We are a small workshop that builds handling cells to order, each for a single customer. Every customer brings different parts: castings, bottles, cartons, small fittings. Making new gripper jaws for each job takes weeks. We need a three-finger robotic hand that takes most of these parts as they come, holding large ones in its fingers and small ones between two fingertips.

The arm reaches level into shelves, so the palm must face square to the arm's last axis. The cell's stop contact cuts motor power, and a held part must then stay held. Work is indoors and dry, with some dust and no washing down, at about 300 grasps a day.

The maker is a precision machining shop. It can spend €4,000 on special tooling for the whole hand. One fitter builds each hand, and no parts may need matching by hand.

| Need | Target or limit |
|---|---|
| Volume | 40 a year |
| Making cost | €6,000 each |
| Part weight | 10 g to 7 kg, the heaviest enclosed by the fingers |
| Opening at the fingertips | at least 250 mm |
| Small parts | thumb pinches against either finger alone |
| Full closing stroke | at most 2.5 s |
| Power lost or stopped | grip stays |
| Touch at each fingertip | pressure to 10 N, and sideways slip |
| Back of wrist to palm | at most 140 mm |
| Width across the palm | at most 150 mm |
| Mass | at most 3 kg |
| Supply | 24 V, 75 W for the motors |
| Arm flange | ISO 9409-1-40-4-M6, steel, 50 mm across |
| Connectors | two 12 mm round for supply and data, two 16 mm round for programming and an accessory |

---

**What 7 kg asks of a finger**

Two fingers face one thumb, so the thumb carries half the load: 3.5 kg, or 34 N. It acts at the middle of the second finger segment, 75 mm from the root, and asks 34 × 0.075 = 2.6 N m. Each paired finger needs half of that. If the part lies on its side against the thumb, the same 34 N tries to roll the thumb about its base.

The hardest case comes from the hand itself. The thumb can meet both fingers at full force, so it must bear the sum of their torques.

**Nine finger joints, three motors**

Three segments of 50, 51 and 38 mm let a finger wrap round a part. A motor in every joint would mean nine gearmotors of about 160 g, or 1.4 kg of the 3 kg allowed. Tendons would save that mass, but 2.2 N m on a 5.6 mm radius is a 390 N pull, and cords stretch and need resetting.

I choose one motor a finger and two four-bar loops. A 31 mm crank pushes a 15 mm rocker arm, and the rocker's 25 mm arm drives a 10 mm lever on the tip. With each arm square to its link, 4.5 N m at the crank gives 4.5 × 15/31 = 2.2 N m at the middle joint and 2.2 × 10/25 = 0.9 N m at the tip. Springs keep the finger straight until something stops its first segment; then it curls.

The straight finger's lower loop stands near dead centre. Its coupler passes 25 mm from the root pin but only 2.8 mm from the middle pin. So a touch starts the curl only within 50/(1 − 2.8/25) = 56 mm of the root. Further out, the finger grips straight. That suits pinching, and parts that stop the first segment still get wrapped.

**Keeping hold without power**

Spur gears would leave the whole grip to a brake on each finger. A single-start worm of module 1.25 and 16 mm pitch diameter has a lead angle of 4.5° and holds by friction, though with the best grease only just, so a brake must back it up. It wastes power: greased, it is about 42% efficient, and dry 32%.

The 24-tooth wheel and a 0.6 N m gearmotor give 0.6 × 24 × 0.32 = 4.6 N m at worst, against 2.6 needed. With the best grease a finger reaches 6.8 N m. Cranks, pins and bearings are therefore sized for 14 N m. On the wheel's 15 mm radius that is 930 N of thrust, and a double-row angular contact bearing rated at 1.4 kN takes it both ways. A coupling disc keeps thrust out of the gearhead. The worm is case-hardened and polished, and the wheel is bronze, for 300 grasps a day.

At 200 rpm the crank turns 50° a second.

**Motors lying in the palm**

Standing below its finger, a motor would end 114 mm under the root. With 7 mm up to the palm and 30 mm for shell floor and wrist, the hand would be 151 mm deep, over the limit. So the motors lie along the palm, 23 mm under the roots. The paired fingers' motors run forward at 39.5 mm either side, and the thumb's runs back between them.

The roots stand 169 mm apart. Leaning 33.5° out, the fingers leave about 290 mm between the middles of their pads. Over their pin ends the paired fingers leave a 42 mm gap, through which the thumb passes, 37 mm wide over its own.

**One thumb rolls, two fingers stay put**

To pinch with either finger alone, I could swing both fingers or roll the thumb. Two swinging roots need two sets of bearings; the thumb needs one. Where the pads meet, they stand about 114 mm from the roll axis, so reaching a finger 39.5 mm aside takes about 20°. The range is 22° each way.

A hollow steel spindle surrounds the thumb's motor and turns in two 30 × 42 × 7 bearings. A second gearmotor drives it through 20 and 48 teeth: 2 × 2.4 × 0.95 = 4.6 N m, against 34 × 0.098 = 3.3 N m from the part. Spur gears run back, so this motor has a spring-applied brake, good for 4.2 × 2.4 = 10 N m.

**A metal spine in a printed skin**

Nylon is too soft to keep fingers and thumb in line. A milled 6061 bulkhead carries the fingers, a milled block carries the thumb, and two bent 3 mm aluminium cheeks join them. The hardest grasp puts about 26 N m into this frame, an estimate still to be tested. Each cheek's two rear screws stand 41.5 mm apart, so each takes about 310 N. The two at the thumb stand only 17 mm apart and would take about 770 N each, more than friction surely holds, so the dowels there must share the load.

Dowels set the alignment. In the cheek, each pair has one round hole and one slot, so the fitter matches nothing there.

The shells carry no grip. Moulds for them would use up the tooling money, so shells, finger segments and wrist bracket are sintered from PA12 powder, and only fitted holes and clamped faces are machined. The one mould is for the silicone fingertip pads.

**Hanging the hand from its side**

The flange stands square to the palm, on a bracket with two rails. Milled from aluminium, the bracket would start as a block of 158 × 99 × 65 mm, 2.7 kg, mostly cut away. The cost aim decides for printed nylon, and its sag stays open.

An M6 bolt at 8 N m pulls 8/(0.2 × 0.006) = 6.7 kN. Under the washer that is 83 MPa, far too much for nylon. Steel sleeves take the clamp instead. Seven kilograms and the hand, 100 mm out, make 9.3 N m. With the hand turned by 45° the hardest-loaded bolt takes 9.3/0.04 = 230 N, far below its preload. A tilted arm can make that half as much again, which the bolts still bear easily.

**Touch and leads**

Each pad holds a magnet over four Hall sensors. Their sum gives pressure and their differences give slip. The tip's ribbon makes one turn over each knuckle, which opens as the joint bends. The finger's lead crosses the root as a loop in a chamber of the base, bent no tighter than 5 mm. The supply plug has four pins and the data plug three, so they cannot be swapped.

**Building and opening it**

The cheeks go on to the bulkhead first. Each paired finger is built on its own base and screwed to the bulkhead. The thumb goes into its block on the spindle, and the block slides in between the cheeks. This frame drops into the lower shell. Four wrist bolts then clamp bracket, shell and frame, and the upper shell goes on last. On an arm, the bare bracket is bolted on first, where a key has room. Drawing a crank pin frees a part without power.

**Held against the brief**

- 7 kg, enclosed: the root torque is enough, 4.6 N m against 2.6; the wrapped hold is to be tested. Parts of 10 g: to be tested.
- By friction alone, on a smooth bar, bare nylon segments would hold perhaps 4 to 8 kg. An upright 7 kg bar could slide out and fall, so each finger's first two segments have faces of 1 mm nitrile rubber, 22 mm wide, cut from sheet and glued on; silicone would not take the glue. Before release a pull test must show twice 7 kg.
- Opening: met, about 290 mm against 250.
- Pinch with either finger: met, 22° against about 20°.
- Closing: met; 95° of crank takes 1.9 s of the 2.5 allowed.
- Grip without power: missed, until the fingers have brakes. The worms lock at rest while friction stays above about 0.075, and the best grease may bring it down to 0.08. That is too thin a margin to hang 7 kg on, so before release each finger motor must get a spring-applied brake like the roll motor's. The shell leaves only 7.5 mm behind each paired finger's motor, so room for the brake's length has to be found in the palm. Its lead and its switching have to be worked out too, and it adds to the cost. The model does not yet have these finger brakes. With them, the grip is still to be tested, above all under vibration.
- Touch to 10 N and slip: to be tested.
- Depth: met, 127 mm over the screw heads and 129 mm over the thumb's base when it is rolled, against 140. Width: met, 126 mm over the root pins, against 150.
- Mass: about 2.5 kg by estimate (shells 0.45, frame and boards 0.45, bases 1.0, roll drive 0.33, fingers 0.28), before the finger brakes; to be weighed with them.
- Supply: met; three motors at 0.8 A, one at 0.6 A and the brake's 0.1 A make 3.1 A, 74 W. Three finger brakes at 0.1 A would make it 3.4 A, 82 W, so the thumb may then roll only while the fingers rest; closing takes 2.7 A, 65 W.
- Flange, palm direction and connectors: met, with four M6 bolts on a 40 mm circle, the palm's axis at 90° to the flange's, and two M12 and two M16 sockets. The hand has no spigot or pin hole, so a pin in the arm's flange must come out; the sleeves place the hand within about 0.2 mm.
- No matching by hand: the dowel slots see to it in the frame. For the worms' centre distance and the bearing seats it isn't shown until their tolerances are added up. 300 grasps a day: to be tested.
- Cost and tooling: not costed. Printed nylon, bent cheeks and a single mould serve them; the worm wheel also needs a hob of the worm's size. Before release, quotes and the fitter's hours, for 40 a year and with the finger brakes, must be set against €6,000 a hand and €4,000 of tooling.

Weak spots still open:

- The bracket may sag 3 to 6 mm under 7 kg. The buyer must say how much the cells can bear; thicker rails or aluminium would lessen it. The nylon's strength and creep have to be worked out too.
- The gears are greased but unsealed, so dust gets in. They need covers, which are not drawn yet.
- The middle and tip joints have no encoders; the buyer is to be asked whether the cells need their angles.
- The cables bend tightly behind their plugs, so angled plugs or a cable made for such a bend must be chosen.
- The thumb's base overhangs the flange face by 5.5 mm and its cranks by about 22 mm in mid-stroke, and the open thumb leans out further above them, so the arm must stay slim there. Its outline has to come from the buyer and be checked.

design.py (build123d, millimetres) builds the pieces and their assembly, and ends with product, the parts list, where each made piece names the folder of its shop programs. Its other words: bodies: what moves as one, the first standing still; joins: how the copies of a body hold; joints: a tree, each at 0 in the pose drawn; stops: copies that meet at the end of a range; loops: pins that close a linkage; couples: gears, screws, belts and cables; springs: their two ends; cables: drawn only; order: each copy with the way it comes from, and how far; show: about six seconds of the product at work; stands: false if it is held, hung or bolted down; mounted: what a wall, door or bench holds; part_of: the larger machine; yearly: how many are made in a year; spec: the ratings, loads, sizes and flows of such a product; drives: what moves each axis; tools: tool points with their payload; tolerances: datums, sizes and fits that matter, by piece. Part 1 of 4:

FILE: design.py
"""Adaptive three-finger hand: two fingers and a rolling thumb, each closed by one worm drive through two four-bar loops."""

import functools
import math
from collections import defaultdict

from build123d import *


# ---------------------------------------------------------------- axes and pose
ROOT_Z = 118  # height of the root pins
FINGER_X, FINGER_Y = -80, 39.5
THUMB_X = 89
OPEN = 33.5  # the open finger leans out so far
CLOSED = 44.5  # and may lean in so far
HOME = 2.5  # the cranks open so much further, on to the base's end wall
MIDDLE_FLEX, TIP_FLEX = 90, 70
FREE_CURL = 52  # of the middle joint, when a finger closes on nothing
THUMB_ROLL, ROLL_LIMIT = 17, 22

# ---------------------------------------------------------------- finger: x toward its back, y along the pins, z along the finger
FIRST_L, MIDDLE_L, TIP_L = 50, 51, 38
FINGER_W, FRONT, BACK, EDGE_R = 34, -8, 5, 4
LUG_R, SHOULDER, WEB = 5.6, 6, 6.8  # fork lug; from a pin to the shoulder under it and to the web over it
KNUCKLE_W, COIL_GAP = 19.4, 7.6
MIDDLE_FORK, TIP_FORK, WHEEL_SLOT = 24.6, 20, 20.6  # clear widths
SCREW_SWEEP, RIM_SLOT = 12.2, 16.4  # beyond the crank screws' heads the wheel's slot steps in
LAND_Z, LAND_SLOPE = (5, 15), 0.1  # the flat on the first phalanx's face that closes on the base's ledges
EAR_Y, EAR_T, EAR_X = 15.5, 3, 12.4
FIRST_ANCHORS = ((8.5, 18.5), (8.9, 26.5))  # holes for the spring pin, which is in the first; at full curl the cranks pass under its hooks
MIDDLE_ANCHORS = ((8.5, 21), (8.5, 26), (8.5, 31.5))
MAIN_PIN, LINK_PIN, PIN_PLAY = 4, 3, 0.04
ROOT_PIN, ROCKER_PIN = 6, 4  # between their thinner ends, where wheel and couplers bend them
ROOT_BUSH, ROOT_SHIM = (ROOT_PIN, 8, 4), (MAIN_PIN, 8, 0.5)  # bore, outside, length: a wrapped bush to ISO 3547, and the DIN 988 ring that covers it
NYLON_GRIP, BUSH_GRIP, LEAD_IN = 0.08, 0.04, 0.4  # seats in nylon are so much under size, for a pin and for a bush
BUSH_D, BUSH_L, BUSH_FLANGE, BUSH_FLANGE_T, FLANGE_PLAY = 6, 4, 8, 1, 0.2  # the flange lies flush in the outer face
CRANK_L, CRANK_T, CRANK_SCREW_R, CRANK_LOBE_R, CRANK_EYE_R, CRANK_BLEND = 31, 2.5, 8.5, 3.3, 3.7, 2.2
COUPLER_L, COUPLER_W, COUPLER_T, EYE_R, BIG_EYE_R = 48.5, 4.8, 5, 3.1, 3.5
ROCKER_LONG, ROCKER_SHORT, ROCKER_ANGLE, ROCKER_T, ROCKER_Y = 25, 15, 54, 2, 10
LEVER_EYE, LEVER_EYE_R, LEVER_W, LEVER_Y = (8.8, -4.8), 2.9, 5, 12.5
LEVER_SEAT, LEVER_END, LEVER_SCREW_Z, LEVER_HOLE = 7.2, 9.5, 6.8, 2.7
LEVER_HUB_R, LEVER_HUB_T, LEVER_BLEND = 3.4, 2, 1.7  # the hub on the tip's pin takes the coupler's push off the screw
SPACER_D, SHORT_SPACER, LONG_SPACER = 6, 2.4, 7.4
SPACER_SLIT, ARBOR_D = 0.8, 5.8  # the slit as a share of its pin
COIL_R, COIL_WIRE, COIL_PITCH, COIL_TURNS, COIL_LEG, COIL_SPLAY, COIL_PRELOAD = 3.6, 0.8, 0.85, 7, 10, 25, 55
COIL_GUARD = (8.4, 9, 4.8)  # bore, outside and length of the PTFE sleeve between a coil's legs
RIBBON_CORES, RIBBON_T = 6, 0.5  # the tip lead
LOOP_R, LOOP_PITCH = 5, 3.2  # it lies in one turn over each knuckle, from front to front, so that the turn opens as the joint bends
RIBBON_SLOT, RIBBON_X = (2, 6.8), -4.2  # in each web, and on through the phalanx
TIP_WAY, TIP_WAY_Y = ((RIBBON_X, 8), (3.4, 14)), (-1.4, 2.2)  # the ribbon's way under the pad to the sensor board's socket
BACK_CHANNEL = (9, 0.6)
GRIP_W, GRIP_T = 22, 1  # the rubber faces, without which a smooth bar could slide out of the grasp
GRIPS = {"First": (19, 36), "Middle": (14, 38)}  # their ends along each phalanx, clear of the base's ledges and of the bent joints
PLUG_WINDOW = (7.6, 3.4)  # in the first phalanx's back, to guide the tip lead's contacts into the empty pocket
SPRING_WIRE, SPRING_Y = 0.4, 7.5
SPRING_COILS = {"First spring": (4.8, 33, 21.6), "Middle spring": (4.5, 30, 19)}  # outside, turns, and free length inside the hooks
PAD_X, PAD_Z = 1, 9.5  # the pad lies before this plane and above this height
SHUT_OFF = 5  # lean of the notches in the pad's foot, along whose edges the mould's halves meet
TIP_ROWS = ((PAD_Z, 17, -6.9, BACK), (15, 17, -7.8, BACK), (22, 16.6, -8, BACK), (28.5, 14.7, -7.1, 4.9), (33.5, 11.6, -5.4, 4.7), (36.5, 8.3, -3.6, 4.5), (TIP_L, 4.8, -1.7, 4.3))  # z, half width, front, back
PAD_STUDS = ((-12.5, 15), (12.5, 15), (-9.5, 28), (9.5, 28))
SENSOR_BOARD, SENSOR_Z = (14, 17, 1), 23  # width, length, thickness
CONTROL_BOARD, CONTROL_Z = (14, 21, 1), 28.2
CONTROL_ROOM, CONTROL_PLAY = (-4, 3.2), 0.4  # front and back of the controller's pocket, and its edges' play in their printed grooves
CONTROL_PORTS, PLUG_REACH, PLUG_X = (-3.7, 3.7), 4.6, -1.5  # the two sockets along the controller, from a socket's middle to its plug's end, and where the cores leave it
LEAD_D, LEAD_Y, LEAD_BEND, DUCT_D = 1.5, 14, 5, 2.2  # the finger lead crosses the root joint in the left lug, out of the gears' room
DUCT_END, DUCT_TURN, LUG_GROOVE = 7.5, 75, (4.7, 2.4)  # height and turn at which it leaves its duct; floor radius and width of the groove on which it winds
MAGNET_D, MAGNET_T, MAGNET_X, MAGNET_LIP = 6, 1, -2.5, 0.5

# ---------------------------------------------------------------- worm stage
MODULE, WHEEL_TEETH, WHEEL_W, WORM_PITCH_D, BACKLASH = 1.25, 24, 10, 16, 0.1
CENTRES = (MODULE * WHEEL_TEETH + WORM_PITCH_D) / 2
LEAD = math.pi * MODULE
LEAD_ANGLE = math.degrees(math.atan(MODULE / WORM_PITCH_D))
WORM_Z = ROOT_Z - CENTRES
WORM_OD, WORM_ROOT, WORM_THREAD, WORM_COLLAR, WORM_SHOULDER = 18.5, 12.8, (-6.5, 7.5), 12.4, 8.6
WORM_NECK, WORM_BLEND = 7, 0.8  # the blend keeps the shoulder from cracking in the quench
THROAT_R, THROAT_W = WORM_OD / 2 + 0.3, 8  # outer radius of the worm hob that is fed into the wheel, and the width that it hollows
WHEEL_SECTOR, WHEEL_RIM_R = (7.5, 202.5), 12.5  # the teeth stand between these angles from the crank's pin
THRUST_BEARING, NOSE_BEARING, ROLL_BEARING, PINION_BEARING = (6, 17, 9), (5, 13, 4), (30, 42, 7), (6, 13, 5)  # double-row angular contact 30/6, 695, 6806, 686
SEAT_PRESS, WORM_SEAT_PRESS, JOURNAL_PRESS = 0.02, 0.01, 0.007  # outer rings in the thumb block and in the small blocks; inner rings on ground k5 journals
SLIDING, NOSE_FLOAT = 0.02, 0.5  # play of a ring or dowel that slides; the nose bearing floats, so that the thrust bearing alone locates the worm
MOTOR_D, MOTOR_BOSS, MOTOR_BOSS_L, MOTOR_PCD, MOTOR_SHAFT = 22, 12, 2, 17, 6
FINGER_MOTOR, ROLL_MOTOR = (26, 47, 8), (36, 44, 8)  # gearhead, can (the roll motor's with its brake), encoder
ENCODER_PORT = 9.5
COUPLING_D, COUPLING_L, COUPLING_GAP, TANG, TANG_PLAY = 11.5, 7.5, 0.2, 3, 0.02  # Oldham coupling: gearhead and worm end in tangs, as wide as long
COUPLING_SLOTS = (3.1, 3.05)  # widths for the gearhead's tang, as sold, and for the worm's milled one

# ---------------------------------------------------------------- finger base: origin on the root pin, x outward
BASE_W, BASE_TOP, BASE_REAR, BASE_END, BASE_CHAMFER = 43, 5.5, -23, 18, 0.8
PLATE_T, END_WALL = 5.5, 3
BASE_THREAD, BOSS_BORE, BLOCK_PLAY = 8, MOTOR_BOSS + 0.05, 0.03
PLATE_FRONT = BASE_REAR + PLATE_T
SPIGOT_D, SPIGOT_L, RECESS, MOTOR_SCREW_WELL = 22.15, 10, 3.5, 6.2  # the plate's spigot houses the coupling, and its recess centres the thrust bearing
MOTOR_FACE, THRUST_REAR = BASE_REAR - SPIGOT_L, PLATE_FRONT - RECESS
MOTOR_SCREW_X = THRUST_REAR - 0.3
DOWEL_D, DOWEL_L = 3, 8  # one between the plate and each half
MOUTH_W, MOUTH_REAR, MOUTH_FLOOR = 35, -15, -8  # the opening in which the first phalanx swings
WELL_W, WELL_R, POCKET_R = 22.6, 19, 2.2  # the worm's room
CRANK_SLOT_W, CRANK_SLOT_FLOOR, CRANK_SLOT_EDGE = 16, -16.5, 0.5
THRUST_T, THRUST_TOP, NOSE_T, NOSE_TOP = 6.5, -12.8, 5.5, -14.8
THRUST_FRONT, NOSE_REAR = PLATE_FRONT + THRUST_T, BASE_END - END_WALL - NOSE_T
THRUST_SCREWS, THRUST_THREAD = [(s * 8, -CENTRES - s * 8) for s in (1, -1)], 4.1  # y, z
LEAD_HOLE, LEAD_WINDOW = (6, -10.7), (8, 4)  # the finger lead's place in the plate, at one end of a window that passes its plug
LUG_ROOM, CHAMBER_AT, CHAMBER_R, CHAMBER_W = 6.6, (3, -1.5), 10, 3  # the left half closes round the lug, and has a chamber for the lead's loop
DUCT_Z, RELIEF_W, RELIEF_L = -7.5, 3, 9  # the lead's duct from the chamber, and the slot in which it turns toward the plate's window
LEAD_BUSH = (LEAD_D, 2.5, 5)  # bore, outside and length of the silicone tube that lines this duct and grips the lead
LEAD_WAY_D, LEAD_WAY_R, LEAD_WAY_L = 4, 12.6, 7  # a notch in the side of the pilot behind the plate, into which the lead is laid
APRON_X, APRON_TOP = 1, -41.5  # the thumb's two bearing blocks lie flush in its underside, and leave a window for grease up to here
BASES = {  # centre of the round underside, top of the motor plate, then screws and dowel as y, z
    "finger": dict(round=-16.5, plate_top=0, end=(7.5, -30.5), third=None, plate=(17, -18.5), mount=((15, -11.5), (14.7, -25.5)), dowel=(17.5, -5)),
    "thumb": dict(round=-24, plate_top=-5, end=(7.5, -37), third=-39.5, plate=(18, -20), mount=((15.5, -12), (16.3, -32.5)), dowel=(17, -26.5)),
}
NOTCH_W, NOTCH_DEEP = 6.4, 3.3  # for the screw heads at the thumb plate's sides

# ---------------------------------------------------------------- thumb roll and frame
ROLL_MODULE, SECTOR_TEETH, PINION_TEETH, SECTOR_HALF, ROLL_BACKLASH = 1, 48, 20, 41.25, 0.08
PINION_Z = WORM_Z - ROLL_MODULE * (SECTOR_TEETH + PINION_TEETH) / 2
SPINDLE_X = THUMB_X + BASE_REAR
SPINDLE_FLANGE, SPINDLE_FLANGE_T, SPINDLE_NECK, SPINDLE_BORE, PILOT_D, PILOT_L = 44, 4, 32, 26, 22.2, 3
SECTOR_Z = (-11.5, -6.5)  # along the spindle, from its face
BLOCK_X, BLOCK_PLATE_T, BLOCK_SIDE, BLOCK_BOTTOM, BLOCK_NECK_D = (29, 53), 4, 28, 49.5, 39
STOP_D, STOP_L, STOP_R, STOP_ANGLE = 3, 12, 24.3, 66.5  # the sector's end teeth meet two dowels just past the range; the axis homes there
PINION_W, PINION_HUB, PINION_HUB_L, PINION_NOSE, PINION_NOSE_L = 6, 11, 2.4, 9.6, 0.3
ROLL_SHAFT_L, KEY, KEY_SUNK = 17, (2, 8), 1.2  # DIN 6885 A 2 x 2 x 8
BRIDGE_T, BRIDGE_LEG, BRIDGE_R, BRIDGE_FOOT_R, BRIDGE_Y, BRIDGE_EDGE = 6, 7, 8, 3.75, 14.5, 1  # it carries the pinion's outer bearing
FRAME_TOP, FACE_THREAD, TONGUE_W, TONGUE_TOP = 121, 7.2, 35, 74
BULKHEAD_X, BULKHEAD_T, BULKHEAD_DEEP, BULKHEAD_BOTTOM = FINGER_X - BASE_REAR, 6, 18, 53
BULKHEAD_R, BAR_W, BAR_Z = 18.2, 92, 111.5
CHEEK_T, CHEEK_BEND, CHEEK_FOOT, CHEEK_TOP = 3, 3, 40.5, 74.2
BLOCK_KNEE = 78  # the thumb block widens above the cheeks
CHEEK_REAR, HORN_FOOT, HORN_TOP, HORN_BLEND = -50.5, -32, (-39.5, 105.5), 4  # each cheek reaches up the bulkhead's rib, and takes the grasp's moment there
CHEEK_SCREWS = ((-45, 58), (-45, 99.5), (34, 68), (44, 54.5))  # x, z
CHEEK_DOWELS, CHEEK_DOWEL = ((-45, 67), (-45, 90.5), (35, 55), (44.5, 68.5)), (4, 8)  # they clock the fingers to the thumb; diameter and length
DOWEL_SEAT, DOWEL_FLOAT = 4.05, 1  # in a cheek, each pair has a hole and a slot of this width; the slot is so much longer, and points at the hole
TOE_CLEAR = 1  # between a cheek's foot and the shell's wall
WRIST_BOLTS = ((10, 34), (-24, 34))  # x, y
DRIVE_BOARD, DRIVE_AT, DRIVE_HOLES, STANDOFF_L = (56, 34, 1.6), (-6, 57), (48, 24), 8
COMM_BOARD, COMM_Z, COMM_HOLES = (60, 52, 1.6), 11, (52, 44)
COMM_TOP = COMM_Z + COMM_BOARD[2]
WRIST_SLEEVE, WRIST_COLLAR, COLLAR_SEAT = (5.8, 8), (13, 1.2), 13.5  # bore and outside; diameter and length; the spot faces
LOCATOR_BORE, WRIST_SPIGOT = 5.2, (6.3, 1.5)  # only the far cheek's two sleeves locate, by a spigot of this diameter and length
FLOOR_PAD, FLOOR_HOLE, WRIST_SQUEEZE = 0.5, 8.2, 0.15  # the shell's spot-faced pads and their holes; the sleeves are so much shorter than the machined nylon that they clamp

# ---------------------------------------------------------------- palm and wrist
WALL, FLOOR_Z, SEAM_Z, PALM_Z, SHELF_Z, SILL_Z, PALM_EDGE_R = 2.5, 28, 94.5, 125, 76.5, 71, 3.5
PALM_FRONT, PALM_END, NOSE_X, NOSE_W = -56.8, 63.5, -73, 34.6
SHOULDER_AT, CREASE_AT, PROW_AT = (-51.5, 62.5), (54, 31), (88, 8)  # corners of the plan
CHIN_AT, LIP_AT, JAW_AT, KEEL_X, HEEL_X = (-56.5, 28.5), (-80, 37.5), (-58, 58.6), -12.5, 43.5  # corners of the facets
FACET_BLEND = 4
BULGE_Y, BULGE_R, BULGE_BOTTOM, BULGE_END, BULGE_BLEND = 53.5, 16, 52, 44, 4
SIDE_SOCKET, SCOOP_Y = (41.5, 65.5), 30.5  # y, z
PLUG_AT, BAY_X, BAY_W, BAY_TOP = (9, 38), 38, 37, 46.5  # y, z
SIDE_NOTCH_X, SIDE_NOTCH_W, SIDE_NOTCH_Y, SIDE_NOTCH_Z = -27.5, 7.5, 52, 110.5
SCALLOP_X, SCALLOP_R, SCALLOP_DEEP, SCALLOP_SLOPE, SCALLOP_BLEND = 16, 150, 3, 16, 20  # the palm face dips along each side
LIP_H, LIP_X = 2, (-48, 40)  # stepped seam
FINGER_FACE_SCREW, THUMB_FACE_SCREWS, NOSE_SCREW_X, NOSE_SCREW_SINK = (-43.4, 40), ((43, 24.3), (49.5, 15)), -53, 2
THUMB_SCREW_SINKS = (0.9, 0.2)  # button heads in shallow spot faces
FLOOR_OPENING, NUT_ROOM = (-40, 30), (20.6, 13.5)  # from x to the plugs' wall, and width; diameter and length of the relief round a side socket's nut
DISC_X, DISC_R, DISC_Z, DISC_WALL = -7, 49.5, 2.75, 4
WINDOW_ANGLE, WINDOW_Z, WINDOW, WINDOW_FRAME, PANE_T, PANE_R = 104, 18, (17, 7), (23, 13), 1.5, 44.5
WINDOW_STEP, RECESS_BLEND = (19.4, 9.4), 0.8  # a second step inside the frame; the soft rims of windows and rim screws
PANE_SEAT, LIGHT_WAY = 42.6, (14, 5, 4)  # the pane's ledge, from the disc's axis; width, height and depth of the opening behind it
FLANGE_X, FLANGE_Z, FLANGE_D, FLANGE_T, FLANGE_PCD = 101.5, 42, 50, 10, 40  # ISO 9409-1-40-4-M6
KNEE_AT, RAIL_ROOT, RAIL_END_Y, RAIL_Z = (40, 31), (15, 44.3), 24.5, (29, 50)
RAIL_INSIDE, RAIL_TAPER, RIB_T = 17, (72, 83), 4.5  # the rails thicken inward behind the plugs
RAIL_BLEND, RAIL_BEVEL = 8, 1.5
FLANGE_SIDE, FLANGE_EDGE = ((25.5, 27.5), (25.5, 49), (19, 56)), 1.5  # y, z: the rails run out flush in the flange's sides
CABLE_SLOT = (29, 20)  # it passes the lower flange bolts, and a plug beside the other cable
BOLT_WAYS = ((12.6, 4), (10.6, 29))  # diameter and length of the room for washer and head
FLANGE_SLEEVE, FLANGE_SLEEVE_EDGE = (6.2, 8), 0.1  # bore, which centres the hand on its bolts, and outside; a small chamfer leaves the ends their bearing face
FLANGE_SQUEEZE, FLANGE_LEAD_IN = 0.05, 0.3  # the sleeves are so much shorter than the faced flange; the chamfer of their seats
FLANGE_WALL = 1.5  # nylon outside each sleeve, for which the rim stands a little beyond the arm's flange
RIM_SCREW_ANGLE, RIM_SCREW_Z, RIM_SCREW_SINK = 162, 17, 4
RIM_WALL, TAB_W, TAB_T, PILOT_HOLE, PILOT_DEEP = 2, 7, 8, 2.3, 7  # the rim screws keep the disc on two tabs of the shell while the wrist bolts go in

BASE_AT = (Align.CENTER, Align.CENTER, Align.MIN)
TOP_AT = (Align.CENTER, Align.CENTER, Align.MAX)
SIDES = (1, -1)


# ================================================================ geometry helpers
def polar(r, angle, about=(0, 0)):
    """A point in a finger's plane; the angle runs from its length toward its back."""
    return (about[0] + r * math.sin(math.radians(angle)), about[1] + r * math.cos(math.radians(angle)))


def bearing_of(a, b):
    return math.degrees(math.atan2(b[0] - a[0], b[1] - a[1]))


def arm_angle(pivot, arm, far, link):
    """Where an arm stands whose end is a link's length from a far point."""
    d = math.dist(pivot, far)
    return bearing_of(pivot, far) + math.degrees(math.acos((arm**2 + d**2 - link**2) / (2 * arm * d)))


# The straight finger's pins, from its root.
MIDDLE_PIN_AT, TIP_PIN_AT = (0, FIRST_L), (0, FIRST_L + MIDDLE_L)
LEVER_PIN_AT = (LEVER_EYE[0], TIP_PIN_AT[1] + LEVER_EYE[1])
ROCKER_TURN = arm_angle(MIDDLE_PIN_AT, ROCKER_LONG, LEVER_PIN_AT, COUPLER_L)
LONG_PIN_AT = polar(ROCKER_LONG, ROCKER_TURN, MIDDLE_PIN_AT)
SHORT_PIN_AT = polar(ROCKER_SHORT, ROCKER_TURN + ROCKER_ANGLE, MIDDLE_PIN_AT)
CRANK_TURN = arm_angle((0, 0), CRANK_L, SHORT_PIN_AT, COUPLER_L)
CRANK_PIN_AT = polar(CRANK_L, CRANK_TURN)
FIRST_ANCHOR_AT, MIDDLE_ANCHOR_AT = FIRST_ANCHORS[0], (MIDDLE_ANCHORS[0][0], FIRST_L + MIDDLE_ANCHORS[0][1])


def crank_angle(root, middle=0):
    """How far the crank has turned for these angles of a finger with a straight tip."""
    short = polar(ROCKER_SHORT, ROCKER_TURN + ROCKER_ANGLE - middle, MIDDLE_PIN_AT)
    return root + CRANK_TURN - arm_angle((0, 0), CRANK_L, short, COUPLER_L)


def mirrored(points):
    """Each point with its twin on the other side of the first coordinate."""
    return [(s * a, b) for a, b in points for s in SIDES]


def slab(x, y, z):
    """A box between two values on each axis."""
    return Solid.make_box(abs(x[1] - x[0]), abs(y[1] - y[0]), abs(z[1] - z[0]), Plane((min(x), min(y), min(z))))


def rod(d, start, way, length):
    return Solid.make_cylinder(d / 2, length, Plane(start, z_dir=way))


def across(z, d, y0, y1, x=0):
    return rod(d, (x, y0, z), (0, 1, 0), y1 - y0)


def countersunk(d, start, way, length):
    """Clearance hole and seat for an ISO 10642 screw."""
    head, bore = 2.24 * d, {2.5: 2.9, 3: 3.4, 4: 4.5}[d]
    return Solid.make_cone(head / 2, bore / 2, (head - bore) / 2, Plane(start, z_dir=way)) + rod(bore, start, way, length)


PITCHES = {2: 0.4, 2.5: 0.45, 3: 0.5, 4: 0.7, 5: 0.8}


def tapped(d, start, way, depth):
    """A blind thread, with the core hole three pitches deeper."""
    return rod(d, start, way, depth) + rod(d - PITCHES[d], start, way, depth + 3 * PITCHES[d])


def gear_outline(module, teeth, backlash, shift=0):
    """Involute teeth of 20 degrees, one centred on x; a shift lifts the hob by so many modules, and leaves the tips."""
    pitch, pressure = module * teeth / 2, math.radians(20)
    base, tip, root = pitch * math.cos(pressure), pitch + module, pitch + (shift - 1.25) * module
    involute = lambda a: math.tan(a) - a
    thickness = module * (math.pi / 2 + 2 * shift * math.tan(pressure)) - backlash
    half = lambda r: thickness / (2 * pitch) + involute(pressure) - involute(math.acos(min(base / r, 1)))
    at = lambda r, a: Vector(r * math.cos(a), r * math.sin(a))
    low, step, edges = max(base, root + 0.1 * module), 2 * math.pi / teeth, []
    for k in range(teeth):
        for s in SIDES:
            flank = [at(r, k * step + s * half(r)) for r in (low, (2 * low + tip) / 3, tip)]
            edges += [Edge.make_three_point_arc(*flank), Edge.make_line(at(root, k * step + s * half(low)), flank[0])]
        edges.append(Edge.make_three_point_arc(*(at(tip, k * step + s * half(tip)) for s in (-1, 0, 1))))
        edges.append(Edge.make_three_point_arc(at(root, k * step + half(low)), at(root, (k + 0.5) * step), at(root, (k + 1) * step - half(low))))
    return Face(Wire.combine(edges)[0])


@functools.cache
def turned(*profile):
    """A piece revolved about z from corners (radius, z)."""
    with BuildPart() as piece:
        with BuildSketch(Plane.XZ):
            Polygon(*profile, align=None)
        revolve(axis=Axis.Z)
    return piece.part


def sleeve(bore, outside, length, edge=0.2):
    a, b = bore / 2, outside / 2
    return turned((a, 0), (b - edge, 0), (b, edge), (b, length - edge), (b - edge, length), (a, length))


def rounded(outline, radius, *corners):
    """Fillets the corners of a sketch that lie nearest to some points."""
    fillet([outline.vertices().sort_by_distance(corner)[0] for corner in corners], radius)


# ================================================================ palm shells
def side_y(x):
    """The palm's half width along its long side."""
    return SHOULDER_AT[1] + (x - SHOULDER_AT[0]) * (CREASE_AT[1] - SHOULDER_AT[1]) / (CREASE_AT[0] - SHOULDER_AT[0])


def prow_y(x):
    return CREASE_AT[1] + (x - CREASE_AT[0]) * (PROW_AT[1] - CREASE_AT[1]) / (PROW_AT[0] - CREASE_AT[0])


def plan(half, inset):
    """A symmetric outline from the corners (x, y, radius) of one half, drawn in by inset."""
    corners = [*half, *((x, -y, r) for x, y, r in reversed(half))]
    moved = []
    for a, b, c in zip(corners[-1:] + corners, corners, corners[1:] + corners[:1]):
        one, two = (Vector(q[1] - p[1], p[0] - q[0]).normalized() for p, q in ((a, b), (b, c)))
        moved.append((Vector(b[:2]) + (one + two) * (inset / (1 + one.dot(two))), b[2] + math.copysign(inset, one.cross(two).Z)))
    with BuildSketch() as outline:
        Polygon(*(p for p, _ in reversed(moved)), align=None)
        for p, r in moved:
            if r > 0.3:
                fillet(outline.vertices().sort_by_distance(p)[0], r)
    return outline.sketch


def facets(inset):
    """The planes that taper the lower shell; their normals point out."""
    chin, lip, jaw, shoulder, keel = (*CHIN_AT, FLOOR_Z), (*LIP_AT, SHELF_Z), (*JAW_AT, SHELF_Z), (*SHOULDER_AT, SHELF_Z), (KEEL_X, side_y(KEEL_X), FLOOR_Z)
    flip = lambda p: (p[0], -p[1], p[2])
    sets = [(chin, flip(chin), lip), ((HEEL_X, 0, FLOOR_Z), (HEEL_X, 1, FLOOR_Z), (PROW_AT[0], 0, SILL_Z - 0.5))]
    for three in ((chin, lip, jaw), (chin, keel, shoulder)):
        sets += [three, tuple(map(flip, three))]
    planes = []
    for a, b, c in sets:
        out = (Vector(b) - Vector(a)).cross(Vector(c) - Vector(a)).normalized()
        out = -out if out.Z > 0 else out
        planes.append(Plane(Vector(a) - out * inset, z_dir=out))
    return planes


def scallop(side, inset):
    out = Vector(SHOULDER_AT[1] - CREASE_AT[1], side * (CREASE_AT[0] - SHOULDER_AT[0])).normalized()
    slope = math.radians(SCALLOP_SLOPE)
    way, up = out * math.cos(slope) - Vector(0, 0, math.sin(slope)), out * math.sin(slope) + Vector(0, 0, math.cos(slope))
    centre = Vector(SCALLOP_X, side * side_y(SCALLOP_X), PALM_Z - SCALLOP_DEEP) + up * SCALLOP_R
    return Solid.make_cylinder(SCALLOP_R + inset, 40, Plane(centre - way * 30, up, way))


@functools.cache
def palm_body(inset):
    """The palm's outer body, or the room in it."""
    upper = plan([(PALM_FRONT, side_y(PALM_FRONT), 4.5), (*CREASE_AT, 12), (PALM_END, prow_y(PALM_END), 4.5)], inset)
    nose = plan([(NOSE_X, NOSE_W / 2, 7), (PALM_FRONT + 12, NOSE_W / 2, 0)], inset)
    jaw = plan([(*LIP_AT, 0), (*JAW_AT, 0), (PALM_FRONT + 8, JAW_AT[1], 0)], inset)
    prow = plan([(PALM_END - 6, prow_y(PALM_END - 6), 0), (*PROW_AT, 0)], inset)
    floor = Pos(0, 0, FLOOR_Z + inset)
    with BuildPart() as bulge:
        with BuildSketch(Plane.YZ.offset(SIDE_NOTCH_X)) as section:
            with Locations((0, BULGE_BOTTOM + inset)):
                Rectangle(2 * (BULGE_Y - inset), SEAM_Z + BULGE_R - BULGE_BOTTOM - 2 * inset, align=BASE_AT[1:])
            fillet(section.vertices().group_by(Axis.Y)[-1], BULGE_R - 0.5 - inset)
            fillet(section.vertices().group_by(Axis.Y)[0], 8 - inset)
        extrude(amount=BULGE_END - SIDE_NOTCH_X - inset)
        if not inset:
            fillet(bulge.edges().group_by(Axis.X)[-1], WALL)
    with BuildPart() as tongue:  # between the paired fingers
        extrude(floor * nose, amount=PALM_Z - FLOOR_Z - 2 * inset, dir=(0, 0, 1))
        if not inset:
            fillet(tongue.edges().group_by(Axis.Z)[-1].sort_by(Axis.X)[:-1], PALM_EDGE_R)
    with BuildPart() as body:
        extrude(floor * upper, amount=PALM_Z - FLOOR_Z - 2 * inset, dir=(0, 0, 1))
        add([scallop(s, inset) for s in SIDES], mode=Mode.SUBTRACT)
        if not inset:
            fillet(body.edges().filter_by(GeomType.ELLIPSE).group_by(Axis.Z)[-1], SCALLOP_BLEND)
            walls = [f for f in body.faces() if abs(f.normal_at().Z) < 0.01]
            fillet([e for f in walls for e in f.edges() if e.center().Z > SIDE_NOTCH_Z], PALM_EDGE_R)
        add(tongue.part)
        extrude(floor * jaw, amount=SHELF_Z - FLOOR_Z - 2 * inset, dir=(0, 0, 1))
        extrude(floor * prow, amount=SILL_Z - FLOOR_Z, dir=(0, 0, 1))
        for facet in facets(inset):
            split(bisect_by=facet, keep=Keep.BOTTOM)
        if not inset:  # the ridges that run up from the chin
            ridges = [(Vector(CHIN_AT[0], s * CHIN_AT[1], FLOOR_Z) + Vector(LIP_AT[0], s * LIP_AT[1], SHELF_Z)) / 2 for s in SIDES]
            fillet([body.edges().sort_by_distance(middle)[0] for middle in ridges], FACET_BLEND)
        plain = body.part
        add(bulge.part)
        if not inset:
            fillet(new_edges(plain, bulge.part, combined=body.part), BULGE_BLEND)
        with BuildSketch(Plane.YZ.offset(BAY_X - inset)):  # the bay for the two cable plugs
            with Locations((0, BAY_TOP + inset)):
                RectangleRounded(BAY_W + 2 * inset, 40, 5 + inset, align=TOP_AT[1:])
        extrude(amount=40, mode=Mode.SUBTRACT)
        with BuildSketch(Plane.YZ.offset(BULGE_END - inset)):  # scoops that clear the side plugs
            with Locations(*mirrored([(SCOOP_Y + 15, SIDE_SOCKET[1])])):
                RectangleRounded(30 + 2 * inset, 22 + 2 * inset, 3 + inset)
        extrude(amount=20, mode=Mode.SUBTRACT)
        with BuildSketch(Plane.XY.offset(SIDE_NOTCH_Z - inset)):
            with Locations(*[(SIDE_NOTCH_X, s * (SIDE_NOTCH_Y + 8)) for s in SIDES]):
                RectangleRounded(SIDE_NOTCH_W + 2 * inset, 16 + 2 * inset, 1.5 + inset)
        extrude(amount=30, mode=Mode.SUBTRACT)
    return body.part


@functools.cache
def palm_shell():
    """The hollow palm with its openings for the three finger modules."""
    with BuildPart() as shell:
        add(palm_body(0))
        add(palm_body(WALL), mode=Mode.SUBTRACT)
        with BuildSketch(Plane.YZ.offset(BULKHEAD_X - 0.3)):
            add(bulkhead_outline(0.3))
        extrude(amount=BULKHEAD_T + 0.6, mode=Mode.SUBTRACT)
        with BuildSketch(Plane.YZ.offset(PALM_END - WALL - 0.5)):  # round the thumb's spindle
            with Locations((0, WORM_Z)):
                Circle(SPINDLE_FLANGE / 2 + 0.5)
                Rectangle(SPINDLE_FLANGE + 1, WORM_Z - SILL_Z, align=TOP_AT[1:])
        extrude(amount=30, mode=Mode.SUBTRACT)
        with BuildSketch(Plane.XZ):  # the sill under the thumb
            with Locations((PALM_END - 1, SILL_Z)):
                RectangleRounded(40, SEAM_Z - SILL_Z + 6, 5, align=(Align.MIN, Align.MIN))
            with Locations((PALM_END, SEAM_Z)):
                Rectangle(100, 20, align=BASE_AT[1:], mode=Mode.SUBTRACT)
        extrude(amount=30, both=True, mode=Mode.SUBTRACT)
    return shell.part


def seam_step(inset, height):
    """The inner part of the wall above the seam."""
    return palm_body(inset) & slab(LIP_X if inset > WALL / 2 else (LIP_X[0] - 0.3, LIP_X[1] + 0.3), (-70, 70), (SEAM_Z - 1, SEAM_Z + height))


FACE_SCREWS = [(x, s * y) for x, y in (FINGER_FACE_SCREW, *THUMB_FACE_SCREWS) for s in SIDES]
BUTTON_SEATS = [(x, s * y, PALM_Z - sink) for (x, y), sink in zip(THUMB_FACE_SCREWS, THUMB_SCREW_SINKS) for s in SIDES]
WRIST_HOLES = [(x, s * y) for x, y in WRIST_BOLTS for s in SIDES]


def make_upper_shell():
    with BuildPart() as shell:
        add(palm_shell() & slab((-100, 100), (-70, 70), (SEAM_Z, PALM_Z + 1)))
        add(seam_step(WALL / 2 - 0.1, LIP_H + 0.3), mode=Mode.SUBTRACT)
        add(slab((BULKHEAD_X - 0.3, BULKHEAD_X + BULKHEAD_T + 0.3), (-FINGER_Y - BULKHEAD_R - 0.3, FINGER_Y + BULKHEAD_R + 0.3), (SEAM_Z, ROOT_Z - 10)), mode=Mode.SUBTRACT)
        with BuildSketch(Plane.XY.offset(FRAME_TOP)):  # pads that rest on the frame
            with Locations(*FACE_SCREWS, (NOSE_SCREW_X, 0)):
                Circle(5.5)
        extrude(amount=PALM_Z - FRAME_TOP - 1.5)
        add([countersunk(4, (x, y, PALM_Z), (0, 0, -1), 5) for x, y in FACE_SCREWS if x < 0], mode=Mode.SUBTRACT)
        add([rod(d, seat, (0, 0, way), 5) for seat in BUTTON_SEATS for d, way in ((8.2, 1), (4.5, -1))], mode=Mode.SUBTRACT)
        add([rod(8, (NOSE_SCREW_X, 0, PALM_Z), (0, 0, -1), NOSE_SCREW_SINK), countersunk(3, (NOSE_SCREW_X, 0, PALM_Z - NOSE_SCREW_SINK), (0, 0, -1), 5)], mode=Mode.SUBTRACT)
    return shell.part


def rim_tabs(play=0):
    half = TAB_W / 2 + play
    return [place * slab((-half, half), (-half, FLOOR_Z + 1 - RIM_SCREW_Z), (-RIM_WALL - TAB_T, -RIM_WALL)) for place in RIM_SCREWS]


def make_lower_shell():
    with BuildPart() as shell:
        add(palm_shell() & slab((-100, 100), (-70, 70), (FLOOR_Z - 1, SEAM_Z)))
        add(seam_step(WALL / 2 + 0.1, LIP_H) - palm_body(WALL))
        add([rod(16.2, (BULGE_END, y, z), (-1, 0, 0), WALL) for y, z in mirrored([SIDE_SOCKET])], mode=Mode.SUBTRACT)  # GX16
        add([rod(12.2, (BAY_X, y, z), (-1, 0, 0), WALL) for y, z in mirrored([PLUG_AT])], mode=Mode.SUBTRACT)  # GX12
        add([rod(NUT_ROOM[0], (BULGE_END - WALL, y, z), (-1, 0, 0), NUT_ROOM[1]) for y, z in mirrored([SIDE_SOCKET])], mode=Mode.SUBTRACT)
        add([rod(WRIST_COLLAR[0], (x, y, FLOOR_Z), (0, 0, 1), WALL + FLOOR_PAD) for x, y in WRIST_HOLES])
        with BuildSketch(Plane.XY.offset(FLOOR_Z)):
            with Locations(*WRIST_HOLES):
                Circle(FLOOR_HOLE / 2)
            with Locations((FLOOR_OPENING[0], 0)):  # the leads' way into the wrist, and a box spanner's to the two sockets' nuts
                RectangleRounded(BAY_X - WALL - FLOOR_OPENING[0], FLOOR_OPENING[1], 1, align=(Align.MIN, Align.CENTER))
        extrude(amount=WALL + FLOOR_PAD, mode=Mode.SUBTRACT)
        add(rim_tabs() + [rod(7, (x, y, COMM_TOP), (0, 0, 1), FLOOR_Z - COMM_TOP) for x, y in COMM_SCREWS])  # the board hangs on four posts, so that the bracket comes off unwired
        add([place * rod(PILOT_HOLE, (0, 0, -RIM_WALL), (0, 0, -1), PILOT_DEEP) for place in RIM_SCREWS], mode=Mode.SUBTRACT)
        add([rod(PILOT_HOLE, (x, y, COMM_TOP), (0, 0, 1), PILOT_DEEP) for x, y in COMM_SCREWS], mode=Mode.SUBTRACT)
    return shell.part


WINDOWS = [Pos(DISC_X, 0, WINDOW_Z) * Rot(0, 0, s * WINDOW_ANGLE) * Location(Plane.YZ) for s in SIDES]  # z points out
FLANGE_HOLES = [(y, FLANGE_Z + z) for y, z in (polar(FLANGE_PCD / 2, 45 + 90 * k) for k in range(4))]
FLANGE_SEAT, FLANGE_SLEEVE_L = FLANGE_SLEEVE[1] - NYLON_GRIP, FLANGE_T - FLANGE_SQUEEZE
COMM_SCREWS = [(DISC_X + i * COMM_HOLES[0] / 2, j * COMM_HOLES[1] / 2) for i in SIDES for j in SIDES]
RIM_SCREWS = [Pos(DISC_X, 0, RIM_SCREW_Z) * Rot(0, 0, s * RIM_SCREW_ANGLE) * Location(Plane.YZ.offset(DISC_R - RIM_SCREW_SINK)) for s in SIDES]


def mouth(edges, floor):
    """Of a recess's edges, those that stand clear of its floor."""
    return [e for e in edges if all(floor.to_local_coords(p).Z > 0.1 for p in e.positions((0, 0.5, 1)))]

def make_wrist_bracket():
    back, (knee_x, knee_y) = FLANGE_X - FLANGE_T, KNEE_AT
    ridge = ((back, RAIL_Z[1]), (HEEL_X + 5, FLOOR_Z - 1.5))
    boss, seat = WRIST_SLEEVE[1] + 2 * WALL, FLANGE_SEAT / 2
    with BuildPart() as blend:  # the rails sweep up into the flange
        with BuildSketch(Plane.XZ) as sweep_up:
            Polygon(*ridge, (back, FLOOR_Z), (back + 2, FLOOR_Z), (back + 2, FLANGE_Z + FLANGE_D), (back, FLANGE_Z + FLANGE_D), align=None)
            rounded(sweep_up, RAIL_BLEND, ridge[0])
        extrude(amount=FLANGE_D, both=True)
        add(rod(FLANGE_D - 1, (back + 2, 0, FLANGE_Z), (-1, 0, 0), 2 * RAIL_BLEND), mode=Mode.INTERSECT)
    with BuildPart() as arm:
        with BuildSketch(Plane.XZ) as side:
            Polygon((15, DISC_Z), (knee_x, DISC_Z), (back - 2, RAIL_Z[0]), (back + 5, RAIL_Z[0]), (back + 5, RAIL_Z[1] - 2), *ridge, (HEEL_X, FLOOR_Z), (15, FLOOR_Z), align=None)
            rounded(side, 3 * RAIL_BLEND, (back - 2, RAIL_Z[0]))
        extrude(amount=DISC_R, both=True)
        with BuildSketch() as rails:  # they leave the disc on its tangent
            half = (RAIL_ROOT, (knee_x + 2, knee_y), (FLANGE_X, RAIL_END_Y))
            Polygon(*((x, -y) for x, y in half), *reversed(half), align=None)
            fillet(rails.vertices().group_by(Axis.X)[1], 25)
        extrude(amount=FLANGE_Z + FLANGE_D, mode=Mode.INTERSECT)
        for s in SIDES:  # a bevel along each rail's ridge
            start, end = (Vector(x, s * (knee_y + (x - knee_x - 2) * (RAIL_END_Y - knee_y) / (FLANGE_X - knee_x - 2)), z) for x, z in ridge[::-1])
            along = (end - start).normalized()
            add(Plane(start, along, along.cross(Vector(0, s, -1)) * s) * slab((0, 60), (-6, 6), (-RAIL_BEVEL, 6)), mode=Mode.SUBTRACT)
        add(blend.part)
        with BuildSketch(Plane.XY.offset(FLOOR_Z)) as trough:  # the plugs lie between the rails, before a rib
            half = ((HEEL_X, RAIL_INSIDE), (RAIL_TAPER[0], RAIL_INSIDE), (RAIL_TAPER[1], CABLE_SLOT[1] / 2), (back - RIB_T, CABLE_SLOT[1] / 2))
            Polygon(*((x, -y) for x, y in half), *reversed(half), align=None)
            fillet([v for v in trough.vertices() if v.X > HEEL_X], 2.5)
        extrude(amount=40, mode=Mode.SUBTRACT)
        with BuildSketch():  # the cables leave downward
            with Locations((back, 0)):
                RectangleRounded(CABLE_SLOT[0], 2 * FLANGE_HOLES[0][0], 1, align=(Align.MAX, Align.CENTER))
        extrude(amount=FLANGE_HOLES[1][1] + BOLT_WAYS[1][0] / 2 - 0.1, mode=Mode.SUBTRACT)
        add([rod(d, (back, y, z), (-1, 0, 0), length) for y, z in FLANGE_HOLES for d, length in BOLT_WAYS], mode=Mode.SUBTRACT)
    with BuildPart() as bracket:
        with Locations((DISC_X, 0, DISC_Z)):
            Cylinder(DISC_R, FLOOR_Z - DISC_Z, align=BASE_AT)
        fillet(bracket.edges().group_by(Axis.Z)[0], 1.5)
        add(arm.part)
        for s in SIDES:  # flats that run up to the shell's sides
            top, along = Vector(SCALLOP_X, s * side_y(SCALLOP_X), FLOOR_Z), Vector(CREASE_AT[0] - SHOULDER_AT[0], s * (CREASE_AT[1] - SHOULDER_AT[1])).normalized()
            add(Plane(top, along, along.cross(Vector(0, 0, -s)) + Vector(0, 0, 0.1)) * slab((-40, 25), (-30, 30), (0, 10)), mode=Mode.SUBTRACT)
        with BuildPart() as flange:
            with BuildSketch(Plane.YZ.offset(back)) as face:
                with Locations((0, FLANGE_Z)):
                    Circle((FLANGE_PCD + FLANGE_SLEEVE[1]) / 2 + FLANGE_WALL)
                Polygon(*FLANGE_SIDE, *((-y, z) for y, z in reversed(FLANGE_SIDE)), align=None)
                fillet([v for v in face.vertices() if abs(v.X) > 1 and v.Y > FLANGE_Z + 1], 3)
                fillet([v for v in face.vertices() if abs(v.X) > 1 and v.Y < FLANGE_Z - 1], 2)
            extrude(amount=FLANGE_T)
            fillet(flange.edges().group_by(Axis.X)[0] + flange.edges().group_by(Axis.X)[-1], FLANGE_EDGE)
        sleeve_seat = turned((0, -FLANGE_T - 1), (seat, -FLANGE_T - 1), (seat, -FLANGE_LEAD_IN), (seat + FLANGE_LEAD_IN + 1, 1), (0, 1))
        add([Plane.YZ.offset(FLANGE_X) * Pos(y, z) * sleeve_seat for y, z in FLANGE_HOLES], mode=Mode.SUBTRACT)
        with BuildSketch(Plane.XY.offset(DISC_Z + DISC_WALL)):  # the room for the communication board
            with Locations((DISC_X - 1, 0)):
                Ellipse(DISC_R - DISC_WALL - 3, DISC_R - DISC_WALL - 5)
            with Locations(*WRIST_HOLES):
                Circle(boss / 2, mode=Mode.SUBTRACT)
        extrude(amount=FLOOR_Z, mode=Mode.SUBTRACT)
        add(rim_tabs(0.3), mode=Mode.SUBTRACT)
        add([rod(d, (x, y, DISC_Z), (0, 0, 1), length) for x, y in WRIST_HOLES for d, length in ((WRIST_SLEEVE[1] - NYLON_GRIP, FLOOR_Z), (COLLAR_SEAT, WRIST_COLLAR[1]))], mode=Mode.SUBTRACT)
        for window in WINDOWS:
            with BuildSketch(Plane(window).offset(PANE_R + 2.5)):
                RectangleRounded(*WINDOW_FRAME, 1.5)
            extrude(amount=5, mode=Mode.SUBTRACT)
            fillet(mouth(bracket.edges(Select.NEW), Plane(window).offset(PANE_R + 2.5)), RECESS_BLEND)
            with BuildSketch(Plane(window).offset(PANE_R + 1.5)):
                RectangleRounded(*WINDOW_STEP, 0.8)
            extrude(amount=5, mode=Mode.SUBTRACT)
            with BuildSketch(Plane(window).offset(PANE_SEAT)):
                Rectangle(WINDOW[0] + 0.2, WINDOW[1] + 0.2)
            extrude(amount=10, mode=Mode.SUBTRACT)
            with BuildPart(mode=Mode.SUBTRACT):  # the lamp's light passes beside the sleeve's boss, which stays whole
                with BuildSketch(Plane(window).offset(PANE_SEAT)):
                    Rectangle(*LIGHT_WAY[:2])
                extrude(amount=-LIGHT_WAY[2])
                add([rod(boss, (x, y, DISC_Z), (0, 0, 1), FLOOR_Z) for x, y in WRIST_HOLES], mode=Mode.SUBTRACT)
        for place in RIM_SCREWS:
            add([place * rod(d, (0, 0, 0), (0, 0, way), 8) for d, way in ((8, 1), (3.3, -1))], mode=Mode.SUBTRACT)
            fillet(mouth(bracket.edges(Select.NEW), Plane(place)), 2 * RECESS_BLEND)
    return bracket.part


CHEEK_Z = FLOOR_Z + WALL + FLOOR_PAD
WRIST_SLEEVE_L = CHEEK_Z - WRIST_SQUEEZE - DISC_Z  # as it stands before its bolt draws it up against the cheek


def wrist_sleeve(bore, *end):
    """Collar and body, and the corners of the end above its shoulder."""
    body, collar = WRIST_SLEEVE[1] / 2, WRIST_COLLAR[0] / 2
    return turned((bore / 2, 0), (collar, 0), (collar, WRIST_COLLAR[1]), (body, WRIST_COLLAR[1]), (body, WRIST_SLEEVE_L - 0.2), (body - 0.2, WRIST_SLEEVE_L), *end, (bore / 2, end[-1][1] if end else WRIST_SLEEVE_L))


def make_wrist_sleeve():  # limits the nylon's squeeze, and floats on its bolt
    return wrist_sleeve(WRIST_SLEEVE[0])


def make_locating_sleeve():  # its spigot finds the reamed hole in the cheek
    spigot, end = WRIST_SPIGOT[0] / 2, WRIST_SLEEVE_L + WRIST_SPIGOT[1]
    return wrist_sleeve(LOCATOR_BORE, (spigot, WRIST_SLEEVE_L), (spigot, end - 0.3), (spigot - 0.3, end))


def make_flange_sleeve():  # carries a flange bolt's clamp from its washer to the arm, past the nylon
    return sleeve(*FLANGE_SLEEVE, FLANGE_SLEEVE_L, FLANGE_SLEEVE_EDGE)


def make_window_pane():
    with BuildPart() as pane:
        with BuildSketch():
            RectangleRounded(*WINDOW, 0.5)
        extrude(amount=PANE_T)
    return pane.part


# ================================================================ frame
def bulkhead_outline(grow=0):
    """In y and z: two ears that hide behind the finger bases, and a tongue between the cheeks."""
    low, half = ROOT_Z + BASES["finger"]["round"] - BULKHEAD_R, TONGUE_W / 2 + grow
    with BuildSketch() as outline:
        with Locations((0, low - grow)):
            Rectangle(2 * (FINGER_Y + BULKHEAD_R + grow), FRAME_TOP + 2 * grow - low, align=BASE_AT[1:])
        fillet(outline.vertices().group_by(Axis.Y)[0], 12 + grow)
        with Locations((0, BULKHEAD_BOTTOM - grow)):
            Rectangle(2 * half, WORM_Z - BULKHEAD_BOTTOM, align=BASE_AT[1:])
        fillet([v for v in outline.vertices() if abs(abs(v.X) - half) < 0.01 and v.Y > TONGUE_TOP], 5.5)
        fillet(outline.vertices().group_by(Axis.Y)[-1], 3 + grow)
    return outline.sketch


MOUNT_SCREWS = [(s * FINGER_Y + y, ROOT_Z + z) for s in SIDES for y, z in mirrored(BASES["finger"]["mount"])]
LEAD_BEARING = bearing_of((0, -CENTRES), LEAD_HOLE)
LEAD_WAY = polar(LEAD_WAY_R, LEAD_BEARING, (0, -CENTRES))
BULKHEAD_LEADS = [(s * FINGER_Y - LEAD_WAY[0], ROOT_Z + LEAD_WAY[1]) for s in SIDES]


def bulkhead_ribs():
    """The top bar and the tongue's two walls."""
    with BuildSketch() as ribs:
        with Locations((0, BAR_Z)):
            Rectangle(BAR_W, FRAME_TOP - BAR_Z, align=BASE_AT[1:])
        with Locations(*mirrored([(TONGUE_W / 2 - 4, BULKHEAD_BOTTOM)])):
            Rectangle(8, BAR_Z - BULKHEAD_BOTTOM, align=BASE_AT[1:])
        fillet([v for v in ribs.vertices() if abs(v.Y - BAR_Z) < 0.01 and abs(v.X) < TONGUE_W], 3.5)
    return ribs.sketch


def cheek_holes(front):
    """Threads and dowel holes for the cheeks, through both walls of the thumb block or the bulkhead."""
    holes = [*((at, 4) for at in CHEEK_SCREWS), *((at, CHEEK_DOWEL[0]) for at in CHEEK_DOWELS)]
    return [across(z, d, -TONGUE_W / 2, TONGUE_W / 2, x) for (x, z), d in holes if (x > 0) == front]


def make_bulkhead():
    face = Plane.YZ.offset(BULKHEAD_X)
    with BuildPart() as block:
        extrude(face * bulkhead_outline(), amount=BULKHEAD_T, dir=(1, 0, 0))
        extrude(face * bulkhead_ribs(), amount=BULKHEAD_DEEP, dir=(1, 0, 0))
        with BuildSketch(face):
            with Locations(*mirrored([(FINGER_Y, WORM_Z)])):
                Circle(PILOT_D / 2)  # centres the plate's spigot
            with Locations(*BULKHEAD_LEADS):
                Circle(LEAD_WAY_D / 2)
            with Locations(*MOUNT_SCREWS):
                Circle(3.4 / 2)
        extrude(amount=BULKHEAD_T, mode=Mode.SUBTRACT)
        add(cheek_holes(front=False), mode=Mode.SUBTRACT)
        add([rod(4, (x, y, FRAME_TOP), (0, 0, -1), FRAME_TOP - BAR_Z) for x, y in FACE_SCREWS if x < 0], mode=Mode.SUBTRACT)
        add(tapped(3, (NOSE_SCREW_X, 0, FRAME_TOP), (0, 0, -1), FACE_THREAD), mode=Mode.SUBTRACT)
    return block.part


def block_outline():
    half = ((TONGUE_W / 2, BLOCK_BOTTOM), (TONGUE_W / 2, BLOCK_KNEE), (BLOCK_SIDE, BLOCK_KNEE + 5.5), (BLOCK_SIDE, FRAME_TOP))
    with BuildSketch() as outline:
        Polygon(*half, *((-y, z) for y, z in reversed(half)), align=None)
        fillet([v for v in outline.vertices() if BLOCK_BOTTOM < v.Y < FRAME_TOP], 6.2)
    return outline.sketch


MOTOR_HOLES = [polar(MOTOR_PCD / 2, 90 * k) for k in range(4)]
ROLL_MOTOR_HOLES = [polar(MOTOR_PCD / 2, 45 + 90 * k) for k in range(4)]
ROLL_STOPS = mirrored([polar(STOP_R, 180 - STOP_ANGLE, (0, WORM_Z))])
BRIDGE_SCREWS = mirrored([(BRIDGE_Y, PINION_Z)])


def roll_motor_pocket():
    with BuildSketch() as outline:
        with Locations((0, PINION_Z - 6)):
            SlotCenterToCenter(12, MOTOR_D + 1, rotation=90)
    return outline.sketch


def make_thumb_block():
    (rear, front), width = BLOCK_X, ROLL_BEARING[2]
    with BuildPart() as block:
        extrude(Plane.YZ.offset(rear) * block_outline(), amount=front - rear, dir=(1, 0, 0))
        chamfer(block.edges().group_by(Axis.X)[0], LEAD_IN)  # it slides in between the cheeks
        seat, neck = (ROLL_BEARING[1] - SEAT_PRESS) / 2, BLOCK_NECK_D / 2
        bore = turned((0, rear), (seat + 0.4, rear), (seat, rear + 0.4), (seat, rear + width), (neck, rear + width), (neck, front - width), (seat, front - width), (seat, front - 0.4), (seat + 0.4, front), (0, front))
        add(Pos(0, 0, WORM_Z) * Rot(0, 90, 0) * bore, mode=Mode.SUBTRACT)
        extrude(Plane.YZ.offset(rear) * roll_motor_pocket(), amount=front - rear - BLOCK_PLATE_T, dir=(1, 0, 0), mode=Mode.SUBTRACT)
        add(rod(BOSS_BORE, (front, 0, PINION_Z), (-1, 0, 0), BLOCK_PLATE_T), mode=Mode.SUBTRACT)
        add([countersunk(2.5, (front, y, PINION_Z + z), (-1, 0, 0), BLOCK_PLATE_T) for y, z in ROLL_MOTOR_HOLES], mode=Mode.SUBTRACT)
        add([rod(STOP_D, (front, y, z), (-1, 0, 0), STOP_L / 2) + rod(STOP_D - 0.2, (front, y, z), (-1, 0, 0), STOP_L / 2 + 2) for y, z in ROLL_STOPS], mode=Mode.SUBTRACT)
        add([tapped(3, (front, y, z), (-1, 0, 0), BASE_THREAD) for y, z in BRIDGE_SCREWS], mode=Mode.SUBTRACT)
        add(cheek_holes(front=True), mode=Mode.SUBTRACT)
        add([tapped(4, (x, y, FRAME_TOP), (0, 0, -1), FACE_THREAD + PALM_Z - z) for x, y, z in BUTTON_SEATS], mode=Mode.SUBTRACT)
    return block.part


def seat_cutter(bearing, oversize, depth, thickness):
    """A bearing's seat along z, with a lead-in and a lip that stops the outer ring alone."""
    seat, lip = (bearing[1] + oversize) / 2, bearing[1] / 2 - 1
    return turned((0, 0), (seat + 0.3, 0), (seat, 0.3), (seat, depth), (lip, depth), (lip, thickness), (0, thickness))


def bridge_outline():
    lean = 90 - math.degrees(math.acos((BRIDGE_R - BRIDGE_FOOT_R) / BRIDGE_Y))  # of the tangents from the seat's wall to the feet
    wall, foot = polar(BRIDGE_R, lean), polar(BRIDGE_FOOT_R, lean, (BRIDGE_Y, 0))
    with BuildSketch() as outline:
        Circle(BRIDGE_R)
        with Locations(*mirrored([(BRIDGE_Y, 0)])):
            Circle(BRIDGE_FOOT_R)
        for s in SIDES:
            Polygon(*[(s * x, s * y) for x, y in ((wall[0], -wall[1]), (foot[0], -foot[1]), foot, wall)], align=None)
    return outline.sketch


BRIDGE_ROOM = ROLL_MODULE * (PINION_TEETH + 2) + 1.2  # between its legs


def make_pinion_bridge():
    with BuildPart() as bridge:
        extrude(bridge_outline(), amount=BRIDGE_LEG + BRIDGE_T, dir=(0, 0, 1))
        chamfer(bridge.edges().group_by(Axis.Z)[-1], BRIDGE_EDGE)
        Cylinder(BRIDGE_ROOM / 2, BRIDGE_LEG, align=BASE_AT, mode=Mode.SUBTRACT)
        add(Pos(0, 0, BRIDGE_LEG) * seat_cutter(PINION_BEARING, -WORM_SEAT_PRESS, PINION_BEARING[2], BRIDGE_T), mode=Mode.SUBTRACT)
        with Locations(*mirrored([(BRIDGE_Y, 0)])):
            Hole(3.4 / 2)
    return bridge.part


CHEEK_ROOT = CHEEK_Z + CHEEK_T + CHEEK_BEND  # where the bend begins
CHEEK_SPAN = (WRIST_BOLTS[1][0] - 8, WRIST_BOLTS[0][0] + 8)
CHEEK_WEB = ((CHEEK_SPAN[1], CHEEK_ROOT), (CHEEK_SPAN[1], CHEEK_ROOT + 1), (31, BLOCK_BOTTOM), (50, BLOCK_BOTTOM), (50, CHEEK_TOP), (HORN_FOOT, CHEEK_TOP), HORN_TOP, (CHEEK_REAR, HORN_TOP[1]),
             (CHEEK_REAR, BULKHEAD_BOTTOM), (CHEEK_SPAN[0] - 3, CHEEK_ROOT + 4), (CHEEK_SPAN[0], CHEEK_ROOT + 1), (CHEEK_SPAN[0], CHEEK_ROOT))  # x, z
CHEEK_TOE = (*((x, round(side_y(x) - WALL - TOE_CLEAR - 0.2, 1)) for x in (CHEEK_SPAN[1], WRIST_BOLTS[0][0])),  # x, y; the front edge follows the shell's wall
             (WRIST_BOLTS[1][0], CHEEK_FOOT), (CHEEK_SPAN[0], CHEEK_FOOT - 4))
CHEEK_WINDOW = (34, 16)
DOWEL_HOLES, DOWEL_SLOTS = CHEEK_DOWELS[::2], CHEEK_DOWELS[1::2]
STANDOFFS = [(DRIVE_AT[0] + i * DRIVE_HOLES[0] / 2, DRIVE_AT[1] + j * DRIVE_HOLES[1] / 2) for i in SIDES for j in SIDES]
STANDOFF_D, CLINCH_D = 4.2, 6.4


def dowel_slots():
    """In x and z: they clock a cheek about its round holes, whatever the dowels' distance."""
    with BuildSketch() as slots:
        for hole, slot in zip(DOWEL_HOLES, DOWEL_SLOTS):
            with Locations(slot):
                SlotCenterToCenter(DOWEL_FLOAT, DOWEL_SEAT, rotation=90 - bearing_of(hole, slot))
    return slots.sketch


@functools.cache
def make_far_cheek():
    inner = TONGUE_W / 2
    toe = inner + CHEEK_T + CHEEK_BEND
    with BuildPart() as cheek:
        with BuildSketch(Plane.XZ.offset(-inner)) as web:
            Polygon(*CHEEK_WEB, align=None)
            rounded(web, HORN_BLEND, (HORN_FOOT, CHEEK_TOP))
            with Locations(DRIVE_AT):
                RectangleRounded(*CHEEK_WINDOW, 4, mode=Mode.SUBTRACT)
            with Locations(*CHEEK_SCREWS):
                Circle(4.5 / 2, mode=Mode.SUBTRACT)
            with Locations(*DOWEL_HOLES):
                Circle(DOWEL_SEAT / 2, mode=Mode.SUBTRACT)
            add(dowel_slots(), mode=Mode.SUBTRACT)
            with Locations(*STANDOFFS):
                Circle(STANDOFF_D / 2, mode=Mode.SUBTRACT)
        extrude(amount=CHEEK_T, dir=(0, 1, 0))
        with BuildSketch(Plane.YZ.offset(CHEEK_SPAN[0])):
            with Locations((toe, CHEEK_ROOT)):
                Circle(CHEEK_T + CHEEK_BEND)
                Circle(CHEEK_BEND, mode=Mode.SUBTRACT)
                Rectangle(10, 10, align=(Align.MAX, Align.MAX), mode=Mode.INTERSECT)
        extrude(amount=CHEEK_SPAN[1] - CHEEK_SPAN[0])
        with BuildSketch(Plane.XY.offset(CHEEK_Z)):
            Polygon((CHEEK_SPAN[0], toe), (CHEEK_SPAN[1], toe), *CHEEK_TOE, align=None)
            with Locations(*WRIST_BOLTS):
                Circle(CLINCH_D / 2, mode=Mode.SUBTRACT)
        extrude(amount=CHEEK_T)
    return cheek.part


def make_near_cheek():
    with BuildPart() as cheek:
        add(mirror(make_far_cheek(), Plane.XZ, mode=Mode.PRIVATE))
    return cheek.part


# ================================================================ finger bases
def u_outline(width, top, centre, radius):
    """In y and z: straight sides down to a round underside."""
    with BuildSketch() as outline:
        with Locations((0, centre)):
            Circle(radius)
            Rectangle(2 * radius, 40, align=BASE_AT[1:])
        with Locations((0, top)):
            Rectangle(width, 80, align=TOP_AT[1:], mode=Mode.INTERSECT)
    return outline.sketch


def well_outline(kind, top, play=0):
    """The worm's room, or a block that sits in it; the thumb's is open below."""
    floor = WELL_R - play if kind == "finger" else BASE_W / 2 if play else BASE_W / 2 + 10
    with BuildSketch() as outline:
        add(u_outline(WELL_W - 2 * play, top, BASES[kind]["round"], floor))
        if kind == "finger" or not play:
            fillet(outline.vertices().group_by(Axis.Y)[0], 4.2)
        fillet(outline.vertices().group_by(Axis.Y)[-1], 2 if play else 4.2)
    return outline.sketch
